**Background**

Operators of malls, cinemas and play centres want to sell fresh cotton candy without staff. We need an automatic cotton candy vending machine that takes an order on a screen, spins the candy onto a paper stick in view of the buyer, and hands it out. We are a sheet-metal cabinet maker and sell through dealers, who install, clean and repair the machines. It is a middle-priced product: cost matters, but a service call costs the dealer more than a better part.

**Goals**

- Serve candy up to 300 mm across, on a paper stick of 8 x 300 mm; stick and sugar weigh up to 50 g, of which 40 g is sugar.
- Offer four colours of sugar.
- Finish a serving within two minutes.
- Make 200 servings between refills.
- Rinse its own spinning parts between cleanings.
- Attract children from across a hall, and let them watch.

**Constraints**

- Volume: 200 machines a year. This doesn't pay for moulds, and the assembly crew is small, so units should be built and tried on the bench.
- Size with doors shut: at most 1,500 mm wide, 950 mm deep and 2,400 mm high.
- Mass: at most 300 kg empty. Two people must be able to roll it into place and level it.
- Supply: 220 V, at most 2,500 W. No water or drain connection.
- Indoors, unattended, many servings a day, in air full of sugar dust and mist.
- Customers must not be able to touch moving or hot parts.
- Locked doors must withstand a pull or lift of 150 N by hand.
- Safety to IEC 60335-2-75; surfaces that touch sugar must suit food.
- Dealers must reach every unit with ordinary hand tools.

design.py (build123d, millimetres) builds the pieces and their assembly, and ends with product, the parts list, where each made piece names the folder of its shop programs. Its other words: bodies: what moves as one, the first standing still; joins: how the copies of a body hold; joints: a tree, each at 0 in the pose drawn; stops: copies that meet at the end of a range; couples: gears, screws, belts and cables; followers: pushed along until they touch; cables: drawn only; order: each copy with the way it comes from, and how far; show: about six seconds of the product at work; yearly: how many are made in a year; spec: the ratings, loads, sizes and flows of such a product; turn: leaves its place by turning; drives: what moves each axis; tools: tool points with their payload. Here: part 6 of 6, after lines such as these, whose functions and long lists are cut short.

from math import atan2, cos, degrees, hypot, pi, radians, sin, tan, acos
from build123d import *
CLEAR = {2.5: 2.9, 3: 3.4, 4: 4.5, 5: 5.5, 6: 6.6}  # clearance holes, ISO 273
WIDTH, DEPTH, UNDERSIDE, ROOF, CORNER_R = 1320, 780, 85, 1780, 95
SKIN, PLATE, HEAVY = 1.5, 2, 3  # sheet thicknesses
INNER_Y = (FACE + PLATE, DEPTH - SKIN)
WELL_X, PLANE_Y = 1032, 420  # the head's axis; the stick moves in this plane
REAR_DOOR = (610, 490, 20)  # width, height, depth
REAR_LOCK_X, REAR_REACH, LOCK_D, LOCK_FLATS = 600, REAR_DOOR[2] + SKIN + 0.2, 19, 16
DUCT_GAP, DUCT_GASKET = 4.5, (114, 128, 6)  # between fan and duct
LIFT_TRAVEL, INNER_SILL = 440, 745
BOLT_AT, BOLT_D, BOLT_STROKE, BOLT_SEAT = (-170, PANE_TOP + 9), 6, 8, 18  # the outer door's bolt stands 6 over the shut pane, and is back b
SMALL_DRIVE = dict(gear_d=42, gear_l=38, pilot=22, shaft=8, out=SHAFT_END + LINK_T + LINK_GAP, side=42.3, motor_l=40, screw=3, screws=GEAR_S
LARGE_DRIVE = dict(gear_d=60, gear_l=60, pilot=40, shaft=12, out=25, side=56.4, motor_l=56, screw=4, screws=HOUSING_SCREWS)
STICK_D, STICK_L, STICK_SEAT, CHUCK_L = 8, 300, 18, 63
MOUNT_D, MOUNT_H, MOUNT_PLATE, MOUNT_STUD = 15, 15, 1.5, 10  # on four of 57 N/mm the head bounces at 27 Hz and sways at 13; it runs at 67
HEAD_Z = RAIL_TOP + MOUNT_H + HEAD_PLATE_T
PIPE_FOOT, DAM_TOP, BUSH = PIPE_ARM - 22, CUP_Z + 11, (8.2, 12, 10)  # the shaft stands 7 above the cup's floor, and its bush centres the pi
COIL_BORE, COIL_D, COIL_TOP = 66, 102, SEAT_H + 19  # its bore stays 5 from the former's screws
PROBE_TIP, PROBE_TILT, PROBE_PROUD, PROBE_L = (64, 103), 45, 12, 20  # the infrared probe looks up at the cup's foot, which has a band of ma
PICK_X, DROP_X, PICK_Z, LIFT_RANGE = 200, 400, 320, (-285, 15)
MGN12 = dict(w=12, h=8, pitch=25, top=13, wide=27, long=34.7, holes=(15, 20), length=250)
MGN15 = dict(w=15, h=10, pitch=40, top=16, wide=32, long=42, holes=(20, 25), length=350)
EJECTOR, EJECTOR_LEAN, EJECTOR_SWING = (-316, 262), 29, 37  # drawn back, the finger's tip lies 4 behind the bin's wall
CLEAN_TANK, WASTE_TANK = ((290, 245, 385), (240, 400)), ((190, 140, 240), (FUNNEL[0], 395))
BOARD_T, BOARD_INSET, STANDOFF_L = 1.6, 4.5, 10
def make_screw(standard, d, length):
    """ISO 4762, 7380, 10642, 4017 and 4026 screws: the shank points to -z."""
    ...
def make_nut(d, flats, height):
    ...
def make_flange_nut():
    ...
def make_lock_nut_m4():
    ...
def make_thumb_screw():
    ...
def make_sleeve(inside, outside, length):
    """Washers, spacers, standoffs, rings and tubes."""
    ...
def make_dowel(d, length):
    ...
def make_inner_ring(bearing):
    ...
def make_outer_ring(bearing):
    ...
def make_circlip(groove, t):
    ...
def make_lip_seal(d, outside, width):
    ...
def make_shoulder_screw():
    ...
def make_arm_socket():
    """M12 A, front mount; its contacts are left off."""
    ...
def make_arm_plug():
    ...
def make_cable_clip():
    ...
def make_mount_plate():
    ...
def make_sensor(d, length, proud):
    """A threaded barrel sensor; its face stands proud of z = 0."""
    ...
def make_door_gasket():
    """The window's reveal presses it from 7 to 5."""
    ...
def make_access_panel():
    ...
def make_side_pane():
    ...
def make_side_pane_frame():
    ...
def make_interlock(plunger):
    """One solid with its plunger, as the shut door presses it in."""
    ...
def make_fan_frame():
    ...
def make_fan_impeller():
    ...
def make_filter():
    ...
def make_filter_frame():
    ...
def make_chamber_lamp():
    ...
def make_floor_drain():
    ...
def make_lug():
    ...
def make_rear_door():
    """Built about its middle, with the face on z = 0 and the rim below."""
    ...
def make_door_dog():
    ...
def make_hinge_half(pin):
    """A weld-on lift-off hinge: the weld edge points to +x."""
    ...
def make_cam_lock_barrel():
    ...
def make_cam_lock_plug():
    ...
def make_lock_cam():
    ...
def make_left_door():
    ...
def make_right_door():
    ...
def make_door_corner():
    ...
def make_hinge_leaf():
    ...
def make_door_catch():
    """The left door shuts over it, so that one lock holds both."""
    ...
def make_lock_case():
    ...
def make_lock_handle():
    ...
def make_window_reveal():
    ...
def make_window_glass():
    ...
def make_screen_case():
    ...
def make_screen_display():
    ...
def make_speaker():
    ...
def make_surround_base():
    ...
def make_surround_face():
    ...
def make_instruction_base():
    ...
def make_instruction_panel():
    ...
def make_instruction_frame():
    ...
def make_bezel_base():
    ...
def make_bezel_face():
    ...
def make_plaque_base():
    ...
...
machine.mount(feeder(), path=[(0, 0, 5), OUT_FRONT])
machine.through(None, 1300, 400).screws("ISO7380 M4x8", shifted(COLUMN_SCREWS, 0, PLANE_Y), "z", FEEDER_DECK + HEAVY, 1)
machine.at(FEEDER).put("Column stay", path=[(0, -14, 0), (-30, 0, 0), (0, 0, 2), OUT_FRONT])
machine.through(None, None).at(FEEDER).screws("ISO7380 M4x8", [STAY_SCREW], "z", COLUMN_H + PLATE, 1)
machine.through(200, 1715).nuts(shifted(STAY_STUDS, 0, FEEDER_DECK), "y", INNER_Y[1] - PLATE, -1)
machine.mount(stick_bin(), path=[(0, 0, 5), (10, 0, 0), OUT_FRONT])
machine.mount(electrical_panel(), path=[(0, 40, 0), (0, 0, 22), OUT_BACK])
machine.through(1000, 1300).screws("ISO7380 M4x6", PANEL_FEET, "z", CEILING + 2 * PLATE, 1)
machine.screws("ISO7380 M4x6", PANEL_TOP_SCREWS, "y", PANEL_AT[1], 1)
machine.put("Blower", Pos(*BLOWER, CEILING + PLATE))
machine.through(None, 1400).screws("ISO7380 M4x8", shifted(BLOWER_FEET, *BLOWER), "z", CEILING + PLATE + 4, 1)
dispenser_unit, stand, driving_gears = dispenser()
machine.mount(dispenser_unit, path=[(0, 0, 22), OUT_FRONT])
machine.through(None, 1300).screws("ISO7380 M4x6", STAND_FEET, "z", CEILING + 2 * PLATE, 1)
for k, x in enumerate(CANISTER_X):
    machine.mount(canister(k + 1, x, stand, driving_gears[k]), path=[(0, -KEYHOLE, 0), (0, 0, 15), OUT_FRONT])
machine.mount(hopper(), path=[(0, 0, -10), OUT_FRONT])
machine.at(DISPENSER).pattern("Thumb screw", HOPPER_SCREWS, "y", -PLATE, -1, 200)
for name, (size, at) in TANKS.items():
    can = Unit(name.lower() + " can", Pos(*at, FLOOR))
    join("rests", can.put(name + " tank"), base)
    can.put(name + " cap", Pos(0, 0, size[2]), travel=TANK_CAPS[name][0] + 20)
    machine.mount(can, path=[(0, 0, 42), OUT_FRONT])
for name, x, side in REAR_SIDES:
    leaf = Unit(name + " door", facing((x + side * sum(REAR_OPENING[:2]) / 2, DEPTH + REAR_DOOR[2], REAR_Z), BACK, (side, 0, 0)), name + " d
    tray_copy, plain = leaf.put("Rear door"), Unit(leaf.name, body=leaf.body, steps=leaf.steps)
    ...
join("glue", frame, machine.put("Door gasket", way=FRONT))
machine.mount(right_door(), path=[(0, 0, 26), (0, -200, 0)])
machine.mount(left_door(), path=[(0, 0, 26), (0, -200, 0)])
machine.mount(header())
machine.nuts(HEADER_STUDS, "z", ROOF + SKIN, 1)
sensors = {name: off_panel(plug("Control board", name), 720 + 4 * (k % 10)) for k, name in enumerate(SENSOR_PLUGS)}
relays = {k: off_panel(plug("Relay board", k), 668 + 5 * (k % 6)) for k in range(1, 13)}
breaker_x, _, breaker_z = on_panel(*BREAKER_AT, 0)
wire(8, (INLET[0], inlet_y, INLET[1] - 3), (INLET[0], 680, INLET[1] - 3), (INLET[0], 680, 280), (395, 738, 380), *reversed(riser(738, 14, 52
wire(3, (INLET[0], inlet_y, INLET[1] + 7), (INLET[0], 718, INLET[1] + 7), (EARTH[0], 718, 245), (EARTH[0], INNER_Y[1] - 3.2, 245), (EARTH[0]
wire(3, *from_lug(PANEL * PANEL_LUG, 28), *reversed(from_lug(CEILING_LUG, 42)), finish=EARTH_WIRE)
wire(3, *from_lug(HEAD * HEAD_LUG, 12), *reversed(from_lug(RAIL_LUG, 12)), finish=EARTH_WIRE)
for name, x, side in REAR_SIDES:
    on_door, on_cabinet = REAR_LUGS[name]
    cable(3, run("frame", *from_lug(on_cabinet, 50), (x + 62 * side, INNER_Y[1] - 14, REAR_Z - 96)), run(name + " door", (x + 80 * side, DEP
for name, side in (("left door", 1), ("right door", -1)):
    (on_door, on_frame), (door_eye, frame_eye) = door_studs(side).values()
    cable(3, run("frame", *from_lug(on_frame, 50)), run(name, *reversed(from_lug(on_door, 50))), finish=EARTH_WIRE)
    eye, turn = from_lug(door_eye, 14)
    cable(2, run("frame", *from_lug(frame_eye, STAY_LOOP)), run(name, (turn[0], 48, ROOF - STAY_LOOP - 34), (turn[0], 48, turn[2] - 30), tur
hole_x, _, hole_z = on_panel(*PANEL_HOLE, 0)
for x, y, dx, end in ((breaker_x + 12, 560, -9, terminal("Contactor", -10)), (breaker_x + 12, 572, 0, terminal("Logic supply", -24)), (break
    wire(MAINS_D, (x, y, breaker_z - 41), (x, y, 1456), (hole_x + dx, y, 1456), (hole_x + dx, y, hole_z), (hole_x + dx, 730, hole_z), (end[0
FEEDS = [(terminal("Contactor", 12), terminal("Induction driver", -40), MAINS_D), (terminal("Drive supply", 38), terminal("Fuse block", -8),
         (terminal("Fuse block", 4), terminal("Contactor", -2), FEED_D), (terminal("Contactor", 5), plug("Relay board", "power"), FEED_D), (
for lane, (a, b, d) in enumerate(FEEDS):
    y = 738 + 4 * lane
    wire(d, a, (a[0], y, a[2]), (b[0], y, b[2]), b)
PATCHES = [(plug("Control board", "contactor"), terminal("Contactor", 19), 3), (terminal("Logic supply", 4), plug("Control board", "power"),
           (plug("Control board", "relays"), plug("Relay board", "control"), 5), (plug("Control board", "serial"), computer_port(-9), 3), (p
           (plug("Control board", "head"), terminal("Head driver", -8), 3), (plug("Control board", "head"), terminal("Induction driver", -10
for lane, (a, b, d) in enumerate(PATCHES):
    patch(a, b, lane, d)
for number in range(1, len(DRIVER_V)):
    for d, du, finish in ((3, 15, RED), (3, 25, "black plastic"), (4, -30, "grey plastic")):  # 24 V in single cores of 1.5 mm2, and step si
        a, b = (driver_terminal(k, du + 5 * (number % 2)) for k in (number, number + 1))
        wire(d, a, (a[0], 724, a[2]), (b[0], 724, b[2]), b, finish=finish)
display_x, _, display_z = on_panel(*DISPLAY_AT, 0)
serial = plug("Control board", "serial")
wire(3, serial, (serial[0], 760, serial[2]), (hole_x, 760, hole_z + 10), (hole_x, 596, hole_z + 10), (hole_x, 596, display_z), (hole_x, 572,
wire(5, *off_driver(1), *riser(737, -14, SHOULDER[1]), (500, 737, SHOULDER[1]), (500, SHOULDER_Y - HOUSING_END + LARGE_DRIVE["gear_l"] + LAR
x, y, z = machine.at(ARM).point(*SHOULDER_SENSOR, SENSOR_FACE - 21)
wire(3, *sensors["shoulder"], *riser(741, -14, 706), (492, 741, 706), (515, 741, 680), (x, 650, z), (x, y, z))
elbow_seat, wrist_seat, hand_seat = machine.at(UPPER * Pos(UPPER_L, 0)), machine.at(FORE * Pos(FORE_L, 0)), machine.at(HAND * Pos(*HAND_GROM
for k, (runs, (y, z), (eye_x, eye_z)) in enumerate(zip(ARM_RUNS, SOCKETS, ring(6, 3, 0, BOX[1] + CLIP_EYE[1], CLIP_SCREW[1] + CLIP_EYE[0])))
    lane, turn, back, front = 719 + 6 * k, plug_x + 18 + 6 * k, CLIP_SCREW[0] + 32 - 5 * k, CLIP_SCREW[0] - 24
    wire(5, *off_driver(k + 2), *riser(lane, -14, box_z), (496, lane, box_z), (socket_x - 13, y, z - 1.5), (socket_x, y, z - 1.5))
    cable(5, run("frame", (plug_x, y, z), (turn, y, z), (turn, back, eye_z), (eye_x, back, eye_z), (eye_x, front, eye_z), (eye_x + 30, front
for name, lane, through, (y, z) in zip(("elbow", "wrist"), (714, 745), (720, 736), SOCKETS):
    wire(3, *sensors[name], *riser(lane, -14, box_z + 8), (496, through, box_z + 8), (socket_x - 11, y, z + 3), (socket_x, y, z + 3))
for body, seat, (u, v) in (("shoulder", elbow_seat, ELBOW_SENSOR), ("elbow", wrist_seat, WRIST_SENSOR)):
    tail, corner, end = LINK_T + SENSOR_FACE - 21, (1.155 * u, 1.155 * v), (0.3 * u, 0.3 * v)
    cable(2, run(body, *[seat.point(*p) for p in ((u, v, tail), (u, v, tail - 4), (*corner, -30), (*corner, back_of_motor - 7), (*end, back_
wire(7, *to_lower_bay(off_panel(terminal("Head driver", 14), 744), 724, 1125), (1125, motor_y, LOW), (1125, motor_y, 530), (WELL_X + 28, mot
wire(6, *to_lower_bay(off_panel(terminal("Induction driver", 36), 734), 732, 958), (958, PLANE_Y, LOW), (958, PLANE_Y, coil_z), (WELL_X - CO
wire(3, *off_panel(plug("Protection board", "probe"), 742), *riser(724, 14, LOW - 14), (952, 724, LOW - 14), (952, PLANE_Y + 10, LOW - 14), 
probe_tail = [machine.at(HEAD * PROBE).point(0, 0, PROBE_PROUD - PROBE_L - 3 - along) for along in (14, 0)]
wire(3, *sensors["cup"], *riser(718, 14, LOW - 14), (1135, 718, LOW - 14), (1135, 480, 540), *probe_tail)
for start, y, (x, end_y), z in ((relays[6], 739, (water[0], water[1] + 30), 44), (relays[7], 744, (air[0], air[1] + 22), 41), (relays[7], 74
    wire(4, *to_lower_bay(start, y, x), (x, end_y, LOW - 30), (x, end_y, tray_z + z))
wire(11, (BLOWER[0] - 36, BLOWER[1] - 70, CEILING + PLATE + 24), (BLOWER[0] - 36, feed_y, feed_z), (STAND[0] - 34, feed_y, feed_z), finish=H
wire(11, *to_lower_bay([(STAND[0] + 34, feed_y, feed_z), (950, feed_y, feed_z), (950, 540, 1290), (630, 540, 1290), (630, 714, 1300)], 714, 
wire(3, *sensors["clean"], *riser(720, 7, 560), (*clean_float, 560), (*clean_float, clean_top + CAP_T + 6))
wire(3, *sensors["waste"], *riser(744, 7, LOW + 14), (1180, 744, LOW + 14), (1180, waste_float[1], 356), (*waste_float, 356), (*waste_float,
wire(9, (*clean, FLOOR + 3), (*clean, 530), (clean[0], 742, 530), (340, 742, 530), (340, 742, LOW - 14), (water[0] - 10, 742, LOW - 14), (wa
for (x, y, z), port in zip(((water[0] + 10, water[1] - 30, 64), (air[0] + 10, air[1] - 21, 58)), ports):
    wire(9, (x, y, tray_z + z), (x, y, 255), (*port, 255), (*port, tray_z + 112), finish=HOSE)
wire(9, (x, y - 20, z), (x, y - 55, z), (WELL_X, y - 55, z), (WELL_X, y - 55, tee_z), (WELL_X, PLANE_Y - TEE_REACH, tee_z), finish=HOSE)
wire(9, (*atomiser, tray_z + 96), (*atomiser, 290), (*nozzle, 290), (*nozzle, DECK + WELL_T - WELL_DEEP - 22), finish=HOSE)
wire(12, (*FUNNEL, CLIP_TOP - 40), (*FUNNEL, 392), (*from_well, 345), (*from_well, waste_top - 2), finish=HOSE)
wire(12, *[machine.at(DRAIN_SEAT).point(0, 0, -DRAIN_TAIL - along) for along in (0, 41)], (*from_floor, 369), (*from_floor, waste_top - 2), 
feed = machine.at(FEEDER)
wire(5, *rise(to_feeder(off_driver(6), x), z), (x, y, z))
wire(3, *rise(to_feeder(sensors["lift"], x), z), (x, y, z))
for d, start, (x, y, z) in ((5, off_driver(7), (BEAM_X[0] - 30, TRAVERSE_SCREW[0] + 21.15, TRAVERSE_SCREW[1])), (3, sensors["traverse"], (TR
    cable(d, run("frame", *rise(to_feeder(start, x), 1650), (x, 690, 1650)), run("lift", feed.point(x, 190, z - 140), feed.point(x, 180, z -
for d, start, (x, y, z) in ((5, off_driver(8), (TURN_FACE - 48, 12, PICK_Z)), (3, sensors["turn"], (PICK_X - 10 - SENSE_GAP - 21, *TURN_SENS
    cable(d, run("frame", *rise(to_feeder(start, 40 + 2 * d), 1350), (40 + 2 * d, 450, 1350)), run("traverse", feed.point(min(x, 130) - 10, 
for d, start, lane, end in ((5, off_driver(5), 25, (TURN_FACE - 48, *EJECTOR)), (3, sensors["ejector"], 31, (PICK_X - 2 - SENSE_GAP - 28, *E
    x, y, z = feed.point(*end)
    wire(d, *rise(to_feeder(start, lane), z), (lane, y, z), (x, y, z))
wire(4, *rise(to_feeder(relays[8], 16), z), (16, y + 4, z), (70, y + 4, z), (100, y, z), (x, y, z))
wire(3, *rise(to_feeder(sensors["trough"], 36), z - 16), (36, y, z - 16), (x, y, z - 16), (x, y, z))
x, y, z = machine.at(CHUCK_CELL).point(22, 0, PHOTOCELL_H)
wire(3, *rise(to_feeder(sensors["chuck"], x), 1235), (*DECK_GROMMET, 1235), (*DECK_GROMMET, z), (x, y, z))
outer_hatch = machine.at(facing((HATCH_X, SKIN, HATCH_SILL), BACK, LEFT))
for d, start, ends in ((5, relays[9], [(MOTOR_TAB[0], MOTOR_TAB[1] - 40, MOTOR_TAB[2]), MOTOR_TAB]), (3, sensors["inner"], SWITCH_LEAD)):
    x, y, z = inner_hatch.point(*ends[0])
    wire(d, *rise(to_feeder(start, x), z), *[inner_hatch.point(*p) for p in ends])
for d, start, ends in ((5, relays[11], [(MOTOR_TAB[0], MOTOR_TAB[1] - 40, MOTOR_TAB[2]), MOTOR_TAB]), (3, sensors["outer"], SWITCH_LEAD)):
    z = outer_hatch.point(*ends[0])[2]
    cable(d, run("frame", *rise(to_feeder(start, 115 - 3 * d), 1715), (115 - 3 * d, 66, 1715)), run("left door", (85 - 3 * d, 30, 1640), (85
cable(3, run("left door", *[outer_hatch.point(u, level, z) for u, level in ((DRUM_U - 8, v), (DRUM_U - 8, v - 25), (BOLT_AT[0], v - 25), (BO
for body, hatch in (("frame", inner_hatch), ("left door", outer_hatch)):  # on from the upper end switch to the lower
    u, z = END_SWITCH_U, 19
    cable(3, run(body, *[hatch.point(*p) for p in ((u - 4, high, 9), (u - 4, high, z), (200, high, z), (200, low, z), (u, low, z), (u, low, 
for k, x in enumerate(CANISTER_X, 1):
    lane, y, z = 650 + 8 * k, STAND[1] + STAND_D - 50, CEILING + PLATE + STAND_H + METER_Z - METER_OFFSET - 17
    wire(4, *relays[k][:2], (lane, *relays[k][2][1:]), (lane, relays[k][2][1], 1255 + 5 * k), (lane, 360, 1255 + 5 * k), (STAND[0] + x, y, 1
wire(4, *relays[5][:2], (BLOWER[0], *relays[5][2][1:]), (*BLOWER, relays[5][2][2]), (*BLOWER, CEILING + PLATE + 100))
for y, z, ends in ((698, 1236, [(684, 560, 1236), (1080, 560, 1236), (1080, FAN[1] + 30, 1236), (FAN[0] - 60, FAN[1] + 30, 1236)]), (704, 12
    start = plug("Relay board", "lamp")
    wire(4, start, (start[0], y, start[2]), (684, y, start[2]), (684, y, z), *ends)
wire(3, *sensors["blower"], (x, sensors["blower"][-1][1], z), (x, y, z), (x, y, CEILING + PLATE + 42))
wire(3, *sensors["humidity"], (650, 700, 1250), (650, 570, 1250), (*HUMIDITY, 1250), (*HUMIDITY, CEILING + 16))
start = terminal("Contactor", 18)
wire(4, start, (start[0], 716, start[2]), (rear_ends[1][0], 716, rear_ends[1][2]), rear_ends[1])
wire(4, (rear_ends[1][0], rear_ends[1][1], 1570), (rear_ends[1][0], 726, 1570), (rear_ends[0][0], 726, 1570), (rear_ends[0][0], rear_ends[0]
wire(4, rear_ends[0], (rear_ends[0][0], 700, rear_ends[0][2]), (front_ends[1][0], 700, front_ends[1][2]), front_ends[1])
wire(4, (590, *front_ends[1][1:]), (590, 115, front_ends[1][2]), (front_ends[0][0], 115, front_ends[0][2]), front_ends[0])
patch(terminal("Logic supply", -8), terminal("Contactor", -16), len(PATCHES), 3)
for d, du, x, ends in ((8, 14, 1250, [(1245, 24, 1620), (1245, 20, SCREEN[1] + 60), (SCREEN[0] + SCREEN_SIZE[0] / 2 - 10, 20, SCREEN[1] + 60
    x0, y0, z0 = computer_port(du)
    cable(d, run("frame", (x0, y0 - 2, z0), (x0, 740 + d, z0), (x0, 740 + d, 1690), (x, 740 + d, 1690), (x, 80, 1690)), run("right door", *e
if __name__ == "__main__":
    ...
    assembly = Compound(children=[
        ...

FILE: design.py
        *copies("Front interlock", make_interlock(INNER_Y[0] - SKIN)),  # Front interlock
        *copies("Rear interlock", make_interlock(REAR_DOOR[2])),  # Rear interlock
        *copies("Side pane", make_side_pane()),  # Side pane
        *copies("Side pane frame", make_side_pane_frame()),  # Side pane frame
        *copies("Flange nut", make_flange_nut()),  # Flange nut
        *copies("Floor drain", make_floor_drain()),  # Floor drain
        *copies("Arm rest", make_arm_rest()),  # Arm rest
        *copies("Socket plate", make_socket_plate()),  # Socket plate
        *copies("Arm socket", make_arm_socket()),  # Arm socket
        *copies("Socket nut", make_nut(16, 19, 3)),  # Socket nut
        *copies("Humidity sensor", make_sensor(5, 25, 12)),  # Humidity sensor
        *copies("Sensor nut", make_nut(5, 8, 2.5)),  # Sensor nut
        *copies("Lock washer", make_sleeve(5.3, 10, 0.6)),  # Lock washer
        *copies("Earth lug", make_lug()),  # Earth lug
        *copies("Rope eye", make_lug()),  # Rope eye
        *copies("Lift pane", make_lift_pane()),  # Lift pane
        *copies("Rope clamp", make_rope_clamp()),  # Rope clamp
        *copies("Button screw M4x8", make_screw("ISO7380", 4, 8)),  # Button screw M4x8
        *copies("Pane guide", make_pane_guide()),  # Pane guide
        *copies("End switch", make_end_switch()),  # End switch
        *copies("Switch plunger", make_switch_plunger()),  # Switch plunger
        *copies("Winch bracket", make_winch_bracket()),  # Winch bracket
        *copies("Worm motor", make_worm_motor()),  # Worm motor
        *copies("Worm shaft", make_worm_shaft()),  # Worm shaft
        *copies("Rope drum", make_rope_drum()),  # Rope drum
        *copies("Set screw M3x5", make_screw("ISO4026", 3, 5)),  # Set screw M3x5
        *copies("Rope roller", make_rope_roller()),  # Rope roller
        *copies("Shoulder screw", make_shoulder_screw()),  # Shoulder screw
        *copies("Cap screw M4x20", make_screw("ISO4762", 4, 20)),  # Cap screw M4x20
        *copies("Stick sensor", make_sensor(5, 25, 6)),  # Stick sensor
        *copies("Access panel", make_access_panel()),  # Access panel
        *copies("Funnel", make_funnel()),  # Funnel
        *copies("Mount plate", make_mount_plate()),  # Mount plate
        *copies("Mount rubber", make_sleeve(0, MOUNT_D, MOUNT_H - 2 * MOUNT_PLATE)),  # Mount rubber
        *copies("Head plate", make_head_plate()),  # Head plate
        *copies("Head seat", make_head_seat()),  # Head seat
        *copies("Cap screw M5x16", make_screw("ISO4762", 5, 16)),  # Cap screw M5x16
        *copies("Bearing 6003 outer ring", make_outer_ring("6003")),  # Bearing 6003 outer ring
        *copies("Bearing 6003 inner ring", make_inner_ring("6003")),  # Bearing 6003 inner ring
        *copies("Probe bracket", make_probe_bracket()),  # Probe bracket
        *copies("Cup probe", make_sensor(8, PROBE_L, PROBE_PROUD)),  # Cup probe
        *copies("Probe nut", make_nut(8, 13, 4)),  # Probe nut
        *copies("Coil former", make_coil_former()),  # Coil former
        *copies("Countersunk screw M4x20", make_screw("ISO10642", 4, 20)),  # Countersunk screw M4x20
        *copies("Ferrite ring", make_sleeve(COIL_BORE, COIL_D, 5)),  # Ferrite ring
        *copies("Induction coil", make_sleeve(COIL_BORE, COIL_D, 8)),  # Induction coil
        *copies("Coil cover", make_coil_cover()),  # Coil cover
        *copies("Head shaft", make_head_shaft()),  # Head shaft
        *copies("Shaft bush", make_sleeve(*BUSH)),  # Shaft bush
        *copies("Head circlip", make_circlip(16.2, 1)),  # Head circlip
        *copies("Head motor", make_head_motor()),  # Head motor
        *copies("Head rotor", make_head_rotor()),  # Head rotor
        *copies("Button screw M4x10", make_screw("ISO7380", 4, 10)),  # Button screw M4x10
        *copies("Head pulley", make_pulley(15)),  # Head pulley
        *copies("Motor pulley", make_pulley(8)),  # Motor pulley
        *copies("Set screw M4x5", make_screw("ISO4026", 4, 5)),  # Set screw M4x5
        *copies("Set screw M4x8", make_screw("ISO4026", 4, 8)),  # Set screw M4x8
        *copies("Head belt", make_head_belt()),  # Head belt
        *copies("Motor guard", make_motor_guard()),  # Motor guard
        *copies("Button screw M4x6", make_screw("ISO7380", 4, 6)),  # Button screw M4x6

        *copies("Pipe bracket", make_pipe_bracket()),  # Pipe bracket
        *copies("Sugar pipe", make_sugar_pipe()),  # Sugar pipe
        *copies("Head cup", make_head_cup()),  # Head cup
        *copies("Vane ring", make_vane_ring()),  # Vane ring
        *copies("Head cover", make_head_cover()),  # Head cover
        *copies("Sugar deflector", make_sugar_deflector()),  # Sugar deflector
        *copies("Hexagon bolt M5x12", make_screw("ISO4017", 5, 12)),  # Hexagon bolt M5x12
        *copies("Cap screw M5x10", make_screw("ISO4762", 5, 10)),  # Cap screw M5x10
        *copies("Hexagon bolt M4x10", make_screw("ISO4017", 4, 10)),  # Hexagon bolt M4x10
        *copies("Mount nut", make_lock_nut_m4()),  # Mount nut
        *copies("Rinse tee", make_rinse_tee()),  # Rinse tee
        *copies("Well", make_well()),  # Well
        *copies("Well ring", make_well_ring()),  # Well ring
        *copies("Mist nozzle", make_mist_nozzle()),  # Mist nozzle
        *copies("Nozzle nut", make_nut(8, 13, 4)),  # Nozzle nut
        *copies("Shoulder housing", make_shoulder_housing()),  # Shoulder housing
        *copies("Bearing 6804 outer ring", make_outer_ring("6804")),  # Bearing 6804 outer ring
        *copies("Bearing 6804 inner ring", make_inner_ring("6804")),  # Bearing 6804 inner ring
        *copies("Shoulder shaft", make_shoulder_shaft()),  # Shoulder shaft
        *copies("Shoulder circlip", make_circlip(19, 1.2)),  # Shoulder circlip
        *copies("Shoulder plate", make_shoulder_plate()),  # Shoulder plate
        *copies("Shoulder seal", make_lip_seal(26, 37, 7)),  # Shoulder seal
        *copies("Shoulder stator", make_drive_stator(LARGE_DRIVE)),  # Shoulder stator
        *copies("Shoulder rotor", make_drive_rotor(LARGE_DRIVE)),  # Shoulder rotor
        *copies("Shoulder carrier", make_drive_carrier(LARGE_DRIVE)),  # Shoulder carrier
        *copies("Shoulder gearhead", make_drive_gearhead(LARGE_DRIVE)),  # Shoulder gearhead
        *copies("Set screw M6x6", make_screw("ISO4026", 6, 6)),  # Set screw M6x6
        *copies("Countersunk screw M4x60", make_screw("ISO10642", 4, 60)),  # Countersunk screw M4x60
        *copies("Home sensor", make_sensor(5, 18, 0)),  # Home sensor
        *copies("Upper link", make_upper_link()),  # Upper link
        *copies("Cap screw M3x12", make_screw("ISO4762", 3, 12)),  # Cap screw M3x12
        *copies("Hub cap", make_hub_cap()),  # Hub cap
        *copies("Button screw M3x12", make_screw("ISO7380", 3, 12)),  # Button screw M3x12
        *copies("Elbow stator", make_drive_stator(SMALL_DRIVE)),  # Elbow stator
        *copies("Elbow rotor", make_drive_rotor(SMALL_DRIVE)),  # Elbow rotor
        *copies("Elbow carrier", make_drive_carrier(SMALL_DRIVE)),  # Elbow carrier
        *copies("Elbow gearhead", make_drive_gearhead(SMALL_DRIVE)),  # Elbow gearhead
        *copies("Countersunk screw M3x12", make_screw("ISO10642", 3, 12)),  # Countersunk screw M3x12
        *copies("Hub seal", make_lip_seal(14, 22, 4)),  # Hub seal
        *copies("Motor cover", make_motor_cover()),  # Motor cover
        *copies("Cap screw M3x8", make_screw("ISO4762", 3, 8)),  # Cap screw M3x8
        *copies("Forearm", make_forearm()),  # Forearm
        *copies("Hub", make_hub()),  # Hub
        *copies("Cap screw M3x14", make_screw("ISO4762", 3, 14)),  # Cap screw M3x14
        *copies("Wrist stator", make_drive_stator(SMALL_DRIVE)),  # Wrist stator
        *copies("Wrist rotor", make_drive_rotor(SMALL_DRIVE)),  # Wrist rotor
        *copies("Wrist carrier", make_drive_carrier(SMALL_DRIVE)),  # Wrist carrier
        *copies("Wrist gearhead", make_drive_gearhead(SMALL_DRIVE)),  # Wrist gearhead
        *copies("Wrist plate", make_wrist_plate()),  # Wrist plate
        *copies("Spindle block", make_spindle_block()),  # Spindle block
        *copies("Bearing 6801 outer ring", make_outer_ring("6801")),  # Bearing 6801 outer ring
        *copies("Bearing 6801 inner ring", make_inner_ring("6801")),  # Bearing 6801 inner ring
        *copies("Bearing spacer", make_bearing_spacer()),  # Bearing spacer
        *copies("Chuck", make_chuck()),  # Chuck
        *copies("Spindle motor", make_stepper_case(35, 34, 26)),  # Spindle motor
        *copies("Spindle rotor", make_stepper_rotor(35, 34, 22)),  # Spindle rotor
        *copies("Cap screw M3x25", make_screw("ISO4762", 3, 25)),  # Cap screw M3x25
        *copies("Set screw M3x4", make_screw("ISO4026", 3, 4)),  # Set screw M3x4
        *copies("Chuck spring", make_chuck_spring()),  # Chuck spring
        *copies("Button screw M2.5x5", make_screw("ISO7380", 2.5, 5)),  # Button screw M2.5x5
        *copies("Countersunk screw M4x12", make_screw("ISO10642", 4, 12)),  # Countersunk screw M4x12
        *copies("Spindle cover", make_spindle_cover()),  # Spindle cover
        *copies("Button screw M3x8", make_screw("ISO7380", 3, 8)),  # Button screw M3x8
        *copies("Arm plug", make_arm_plug()),  # Arm plug
        *copies("Cable clip", make_cable_clip()),  # Cable clip
        *copies("Paper stick", make_sleeve(4, STICK_D, STICK_L)),  # Paper stick
        *copies("Chamber lamp", make_chamber_lamp()),  # Chamber lamp
        *copies("Fan frame", make_fan_frame()),  # Fan frame
        *copies("Fan impeller", make_fan_impeller()),  # Fan impeller
        *copies("Duct gasket", make_sleeve(*DUCT_GASKET)),  # Duct gasket
        *copies("Cap screw M4x45", make_screw("ISO4762", 4, 45)),  # Cap screw M4x45
        *copies("Filter", make_filter()),  # Filter
        *copies("Filter spacer", make_sleeve(CLEAR[4], 8, 8)),  # Filter spacer
        *copies("Filter frame", make_filter_frame()),  # Filter frame
        *copies("Button screw M4x16", make_screw("ISO7380", 4, 16)),  # Button screw M4x16
        *copies("Blade", make_blade()),  # Blade
        *copies("Roller bracket", make_roller_bracket()),  # Roller bracket
        *copies("Blade roller", make_blade_roller()),  # Blade roller
        *copies("Blade bracket", make_blade_bracket()),  # Blade bracket
        *copies("Lift column", make_lift_column()),  # Lift column
        *copies("Lift rail", make_rail(MGN15)),  # Lift rail
        *copies("Lift carriage", make_carriage(MGN15)),  # Lift carriage
        *copies("Cap screw M5x6", make_screw("ISO4762", 5, 6)),  # Cap screw M5x6
        *copies("Stop nut", make_nut(5, 8, 2.7)),  # Stop nut
        *copies("Long sensor", make_sensor(5, 25, 0)),  # Long sensor
        *copies("Traverse beam", make_traverse_beam()),  # Traverse beam
        *copies("Lift nut", make_lead_nut()),  # Lift nut
        *copies("Lift motor", make_stepper_case(42.3, 48, 31, 8)),  # Lift motor
        *copies("Lift screw", make_stepper_rotor(42.3, 48, 360, 8)),  # Lift screw
        *copies("Traverse rail", make_rail(MGN12)),  # Traverse rail
        *copies("Traverse carriage", make_carriage(MGN12)),  # Traverse carriage
        *copies("Turn bracket", make_turn_bracket()),  # Turn bracket
        *copies("Traverse nut", make_lead_nut()),  # Traverse nut
        *copies("Traverse motor", make_stepper_case(42.3, 40, 31, 8)),  # Traverse motor
        *copies("Traverse screw", make_stepper_rotor(42.3, 40, 300, 8)),  # Traverse screw
        *copies("Feeder motor", make_stepper_case(42.3, 48, 31)),  # Feeder motor
        *copies("Feeder rotor", make_stepper_rotor(42.3, 48, 24)),  # Feeder rotor
        *copies("Gripper", make_gripper()),  # Gripper
        *copies("Ball plunger", make_ball_plunger()),  # Ball plunger
        *copies("Column stay", make_column_stay()),  # Column stay
        *copies("Bin front", make_bin_front()),  # Bin front
        *copies("Ejector bracket", make_ejector_bracket()),  # Ejector bracket
        *copies("Roller shroud", make_roller_shroud()),  # Roller shroud
        *copies("Left slope", make_left_slope()),  # Left slope
        *copies("Right slope", make_right_slope()),  # Right slope
        *copies("Stick wiper", make_stick_wiper()),  # Stick wiper
        *copies("Bin back", make_bin_back()),  # Bin back
        *copies("Trough bracket", make_sensor_bracket()),  # Trough bracket
        *copies("Stick trough", make_stick_trough()),  # Stick trough
        *copies("Ejector hub", make_ejector_hub()),  # Ejector hub
        *copies("Set screw M4x6", make_screw("ISO4026", 4, 6)),  # Set screw M4x6
        *copies("Ejector finger", make_dowel(4, 60)),  # Ejector finger
        *copies("Stick roller", make_stick_roller()),  # Stick roller
        *copies("Roller plate", make_roller_plate()),  # Roller plate
        *copies("Set screw M4x16", make_screw("ISO4026", 4, 16)),  # Set screw M4x16
        *copies("Electrical panel", make_electrical_panel()),  # Electrical panel
        *copies("Board standoff", make_sleeve(3, 4.2, STANDOFF_L)),  # Board standoff
        *copies("Breaker box", make_breaker_box()),  # Breaker box
        *copies("Breaker", make_breaker()),  # Breaker
        *copies("Service display", make_service_display()),  # Service display
        *copies("Control board", make_control_board()),  # Control board
        *copies("Computer", make_computer()),  # Computer
        *copies("Protection board", make_protection_board()),  # Protection board
        *copies("Relay board", make_relay_board()),  # Relay board
        *copies("Large driver", make_driver("Large")),  # Large driver
        *copies("Large driver terminals", make_driver_terminals("Large")),  # Large driver terminals
        *copies("Small driver", make_driver("Small")),  # Small driver
        *copies("Small driver terminals", make_driver_terminals("Small")),  # Small driver terminals
        *copies("Drive supply", make_module("Drive supply")),  # Drive supply
        *copies("Induction driver", make_module("Induction driver")),  # Induction driver
        *copies("Logic supply", make_module("Logic supply")),  # Logic supply
        *copies("Head driver", make_module("Head driver")),  # Head driver
        *copies("Contactor", make_module("Contactor")),  # Contactor
        *copies("Fuse block", make_module("Fuse block")),  # Fuse block
        *copies("Wire duct", make_wire_duct()),  # Wire duct
        *copies("Blower", make_blower()),  # Blower
        *copies("Dispenser stand", make_dispenser_stand()),  # Dispenser stand
        *copies("Hopper back", make_hopper_back()),  # Hopper back
        *copies("Hopper cheek", make_hopper_cheek()),  # Hopper cheek
        *copies("Hopper chute", make_hopper_chute()),  # Hopper chute
        *copies("Injector", make_injector()),  # Injector
        *copies("Injector stub", make_injector_stub()),  # Injector stub
        *copies("Injector nozzle", make_injector_nozzle()),  # Injector nozzle
        *copies("Metering motor", make_metering_motor()),  # Metering motor
        *copies("Metering shaft", make_metering_shaft()),  # Metering shaft
        *copies("Metering gear", make_metering_gear()),  # Metering gear
        *copies("Set screw M3x6", make_screw("ISO4026", 3, 6)),  # Set screw M3x6
        *copies("Canister", make_canister()),  # Canister
        *copies("Canister cap", make_canister_cap()),  # Canister cap
        *copies("Auger", make_auger()),  # Auger
        *copies("Thumb screw", make_thumb_screw()),  # Thumb screw
        *copies("Water pump", make_pump("Water pump")),  # Water pump
        *copies("Air pump", make_pump("Air pump")),  # Air pump
        *copies("Atomiser", make_atomiser()),  # Atomiser
        *copies("Supply tee", make_supply_tee()),  # Supply tee
        *copies("Check valve", make_check_valve()),  # Check valve
        *copies("Clean tank", make_tank(CLEAN_TANK[0])),  # Clean tank
        *copies("Clean cap", make_tank_cap("Clean")),  # Clean cap
        *copies("Waste tank", make_tank(WASTE_TANK[0])),  # Waste tank
        *copies("Waste cap", make_tank_cap("Waste")),  # Waste cap
        *copies("Rear door", make_rear_door()),  # Rear door
        *copies("Hinge socket half", make_hinge_half(False)),  # Hinge socket half
        *copies("Door dog", make_door_dog()),  # Door dog
        *copies("Cam lock barrel", make_cam_lock_barrel()),  # Cam lock barrel
        *copies("Cam lock plug", make_cam_lock_plug()),  # Cam lock plug
        *copies("Lock nut", make_nut(LOCK_D, 24, 4)),  # Lock nut
        *copies("Lock cam", make_lock_cam()),  # Lock cam
        *copies("Button screw M5x8", make_screw("ISO7380", 5, 8)),  # Button screw M5x8
        *copies("Door gasket", make_door_gasket()),  # Door gasket
        *copies("Right door", make_right_door()),  # Right door
        *copies("Right door corner", make_door_corner()),  # Right door corner
        *copies("Hinge leaf", make_hinge_leaf()),  # Hinge leaf
        *copies("Door catch", make_door_catch()),  # Door catch
        *copies("Window reveal", make_window_reveal()),  # Window reveal
        *copies("Window glass", make_window_glass()),  # Window glass
        *copies("Screen case", make_screen_case()),  # Screen case
        *copies("Screen display", make_screen_display()),  # Screen display
        *copies("Speaker", make_speaker()),  # Speaker
        *copies("Bezel base", make_bezel_base()),  # Bezel base
        *copies("Bezel face", make_bezel_face()),  # Bezel face
        *copies("Plaque base", make_plaque_base()),  # Plaque base
        *copies("Plaque face", make_plaque_face()),  # Plaque face
        *copies("Small candy base", make_small_candy_base()),  # Small candy base
        *copies("Small candy face", make_small_candy_face()),  # Small candy face
        *copies("Name plate base", make_name_plate_base()),  # Name plate base
        *copies("Name plate face", make_name_plate_face()),  # Name plate face
        *copies("Bee base", make_bee_base()),  # Bee base
        *copies("Bee face", make_bee_face()),  # Bee face
        *copies("Star base", make_star_base()),  # Star base
        *copies("Star face", make_star_face()),  # Star face
        *copies("Window trim", make_window_trim()),  # Window trim
        *copies("Left door", make_left_door()),  # Left door
        *copies("Left door corner", make_door_corner()),  # Left door corner
        *copies("Bolt bracket", make_bolt_bracket()),  # Bolt bracket
        *copies("Bolt solenoid", make_bolt_solenoid()),  # Bolt solenoid
        *copies("Door bolt", make_door_bolt()),  # Door bolt
        *copies("Lock case", make_lock_case()),  # Lock case
        *copies("Lock handle", make_lock_handle()),  # Lock handle
        *copies("Surround base", make_surround_base()),  # Surround base
        *copies("Surround face", make_surround_face()),  # Surround face
        *copies("Heart base", make_heart_base()),  # Heart base
        *copies("Heart face", make_heart_face()),  # Heart face
        *copies("Instruction base", make_instruction_base()),  # Instruction base
        *copies("Instruction frame", make_instruction_frame()),  # Instruction frame
        *copies("Instruction panel", make_instruction_panel()),  # Instruction panel
        *copies("Header", make_header()),  # Header
        *copies("Header panel", make_header_panel()),  # Header panel
        *copies("Header backing", make_header_backing()),  # Header backing
        *copies("Left emblem base", make_left_emblem_base()),  # Left emblem base
        *copies("Left emblem face", make_left_emblem_face()),  # Left emblem face
        *copies("Middle emblem base", make_middle_emblem_base()),  # Middle emblem base
        *copies("Middle emblem face", make_middle_emblem_face()),  # Middle emblem face
        *copies("Right emblem base", make_right_emblem_base()),  # Right emblem base
        *copies("Right emblem face", make_right_emblem_face()),  # Right emblem face
        *copies("Large candy base", make_large_candy_base()),  # Large candy base
        *copies("Large candy face", make_large_candy_face()),  # Large candy face
    ])

product = {
    "name": "Automatic cotton candy vending machine",
    "yearly": 200,
    "pieces": PIECES,

    "bodies": BODIES,
    "joins": JOINS,
    "joints": JOINTS,
    "stops": STOPS,
    "couples": COUPLES,
    "followers": FOLLOWERS,
    "drives": DRIVES,
    # Rails: 220 V 12 A from the inlet through the breaker (16 A), in cores of 1.5 mm2. The logic supply (12 V 6 A) stays on: control board, computer, screen, protection board, service display.
    # The drive supply (24 V 25 A) stays on too, so that the arm is held when a door opens. Its fuse block gives 10 A to the stepper drivers, 15 A to the head driver and 10 A to the relay board.
    # The four door interlocks lie in series with the contactor's coil; it cuts the induction driver (220 V 7 A) and the relay board. The machine has no stop button.
    # GUARD: the contactor's fourth pole and the outer lift door's shut switch, in series, feed the optocouplers of all step inputs, the head driver's run input and the heater's enable.
    # With either open no axis can step, the heater is off and the head driver brakes the head, in about 2 s. The lift doors' relays still work, so that the outer door can shut.
    # The inlet's earth goes to a stud of its own on the welded cabinet; straps bond the four doors, the electrical panel and the head.
    # Drivers 1 to 8 (24 V; 1, 6 and 8 give 4.2 A, the others 2.2 A), each by its own cable: shoulder, elbow, wrist, spindle, ejector, lift, traverse, turn.
    # Elbow, wrist and spindle are plugged in on the shoulder box; the first two cables have three more cores for their home sensors. The head driver (24 V 15 A) runs the head motor, with its Hall sensors in the same cable.
    # Relay board (24 V, fused at 7.5 A): 1 to 4 metering motors, 5 blower, 6 water pump, 7 air pump and atomiser, 8 bin roller, 9 and 10 inner door, 11 and 12 outer door with its bolt; fan and lamp run with the board.
    # The control board has a keyed plug for each sensor cable: seven home sensors, the blower's pressure switch, two float switches, each lift door's end switches, the contactor, the humidity sensor and the cup's probe.
    # Leads that carry 5 V or GUARD (humidity sensor, contactor, outer door, head) end in JST PH plugs, the other sensor leads and the serial lead in JST XH: like plugs have like pins.
    # The controller holds the cup at 190 C by the probe, and a comparator of its own drops the heater at 220 C. The coil's thermocouple goes to the protection board, whose relay guards the coil.
    # No axis has a brake or an encoder: the arm parks on its rest, worms keep the lift doors from falling, and the bolt keeps the outer one from being raised.
    "cables": CABLES,
    "tools": [{"on": chuck, "at": machine.at(SPINDLE).point(0, 0, STICK_SEAT + STICK_L - 70), "payload_kg": 0.05}],
    "order": machine.steps,
    "show": [
        {"move": {"bin roller": 360, "inner door": LIFT_TRAVEL, "fan": 360}, "seconds": 0.5},
        {"move": {"ejector": -EJECTOR_SWING, **arm_at(120, -30, -15)}, "seconds": 0.6},
        {"move": {"lift": LIFT_RANGE[1], **arm_at(160, 6, -85)}, "seconds": 0.3},
        {"move": {"ejector": 0, "traverse": DROP_X - PICK_X, **arm_at(173.7, -12.6, -161)}, "seconds": 0.4},
        {"move": {"turn": 90, **arm_at(163.4, -25.1, -138.3)}, "seconds": 0.3},
        {"move": {"lift": -270, "head": 720}, "seconds": 0.4},
        {"move": {"lift": 0, "head": 1800, **arm_at(173.7, -12.6, -161)}, "seconds": 0.4},
        {"move": {"turn": 0, "head": 2520, **arm_at(160, 6, -85)}, "seconds": 0.3},
        {"move": {"traverse": 0, "head": 3960, "auger 1": 180, **arm_at(30, 6, -85)}, "seconds": 0.6},
        {"move": {"inner door": 0, "head": 4680, "auger 1": 360, "spindle": 360, **arm_at(54, -48, -96)}, "seconds": 0.3},
        {"move": {"head": 7200, "spindle": 1440, "auger 2": 360, "auger 3": 360, "auger 4": 360, "fan": 1800, **arm_at(44, -48, -74)}, "seconds": 1, "steady": True},
        {"move": {"head": 7920, "spindle": 2160, "blade roller": 360, **arm_at(82, -44, -101)}, "seconds": 0.5},
        {"move": arm_at(35, -25, -65), "seconds": 0.3},
        {"move": {"inner door": LIFT_TRAVEL, **arm_at(10, 0, -20)}, "seconds": 0.3},
        {"move": arm_at(50, 0, -25), "seconds": 0.2},
        {"move": {"door bolt": BOLT_STROKE, **arm_at(120, -30, -15)}, "seconds": 0.4},
        {"move": {"outer door": LIFT_TRAVEL}, "seconds": 0.4},
    ],
    "spec": {"size": [WIDTH, None, 2160], "volts": 220, "watts": 2500, "hot": {"Head cup-1": 190},
             "grams": 250000,
             "flows": [{"of": "air", "bar": 0.05, "in": [WELL_X, PLANE_Y, HEAD_Z + PIPE_FOOT + 2], "out": [WELL_X, PLANE_Y, HEAD_Z + DAM_TOP - 1], "bore": 5}]},
}
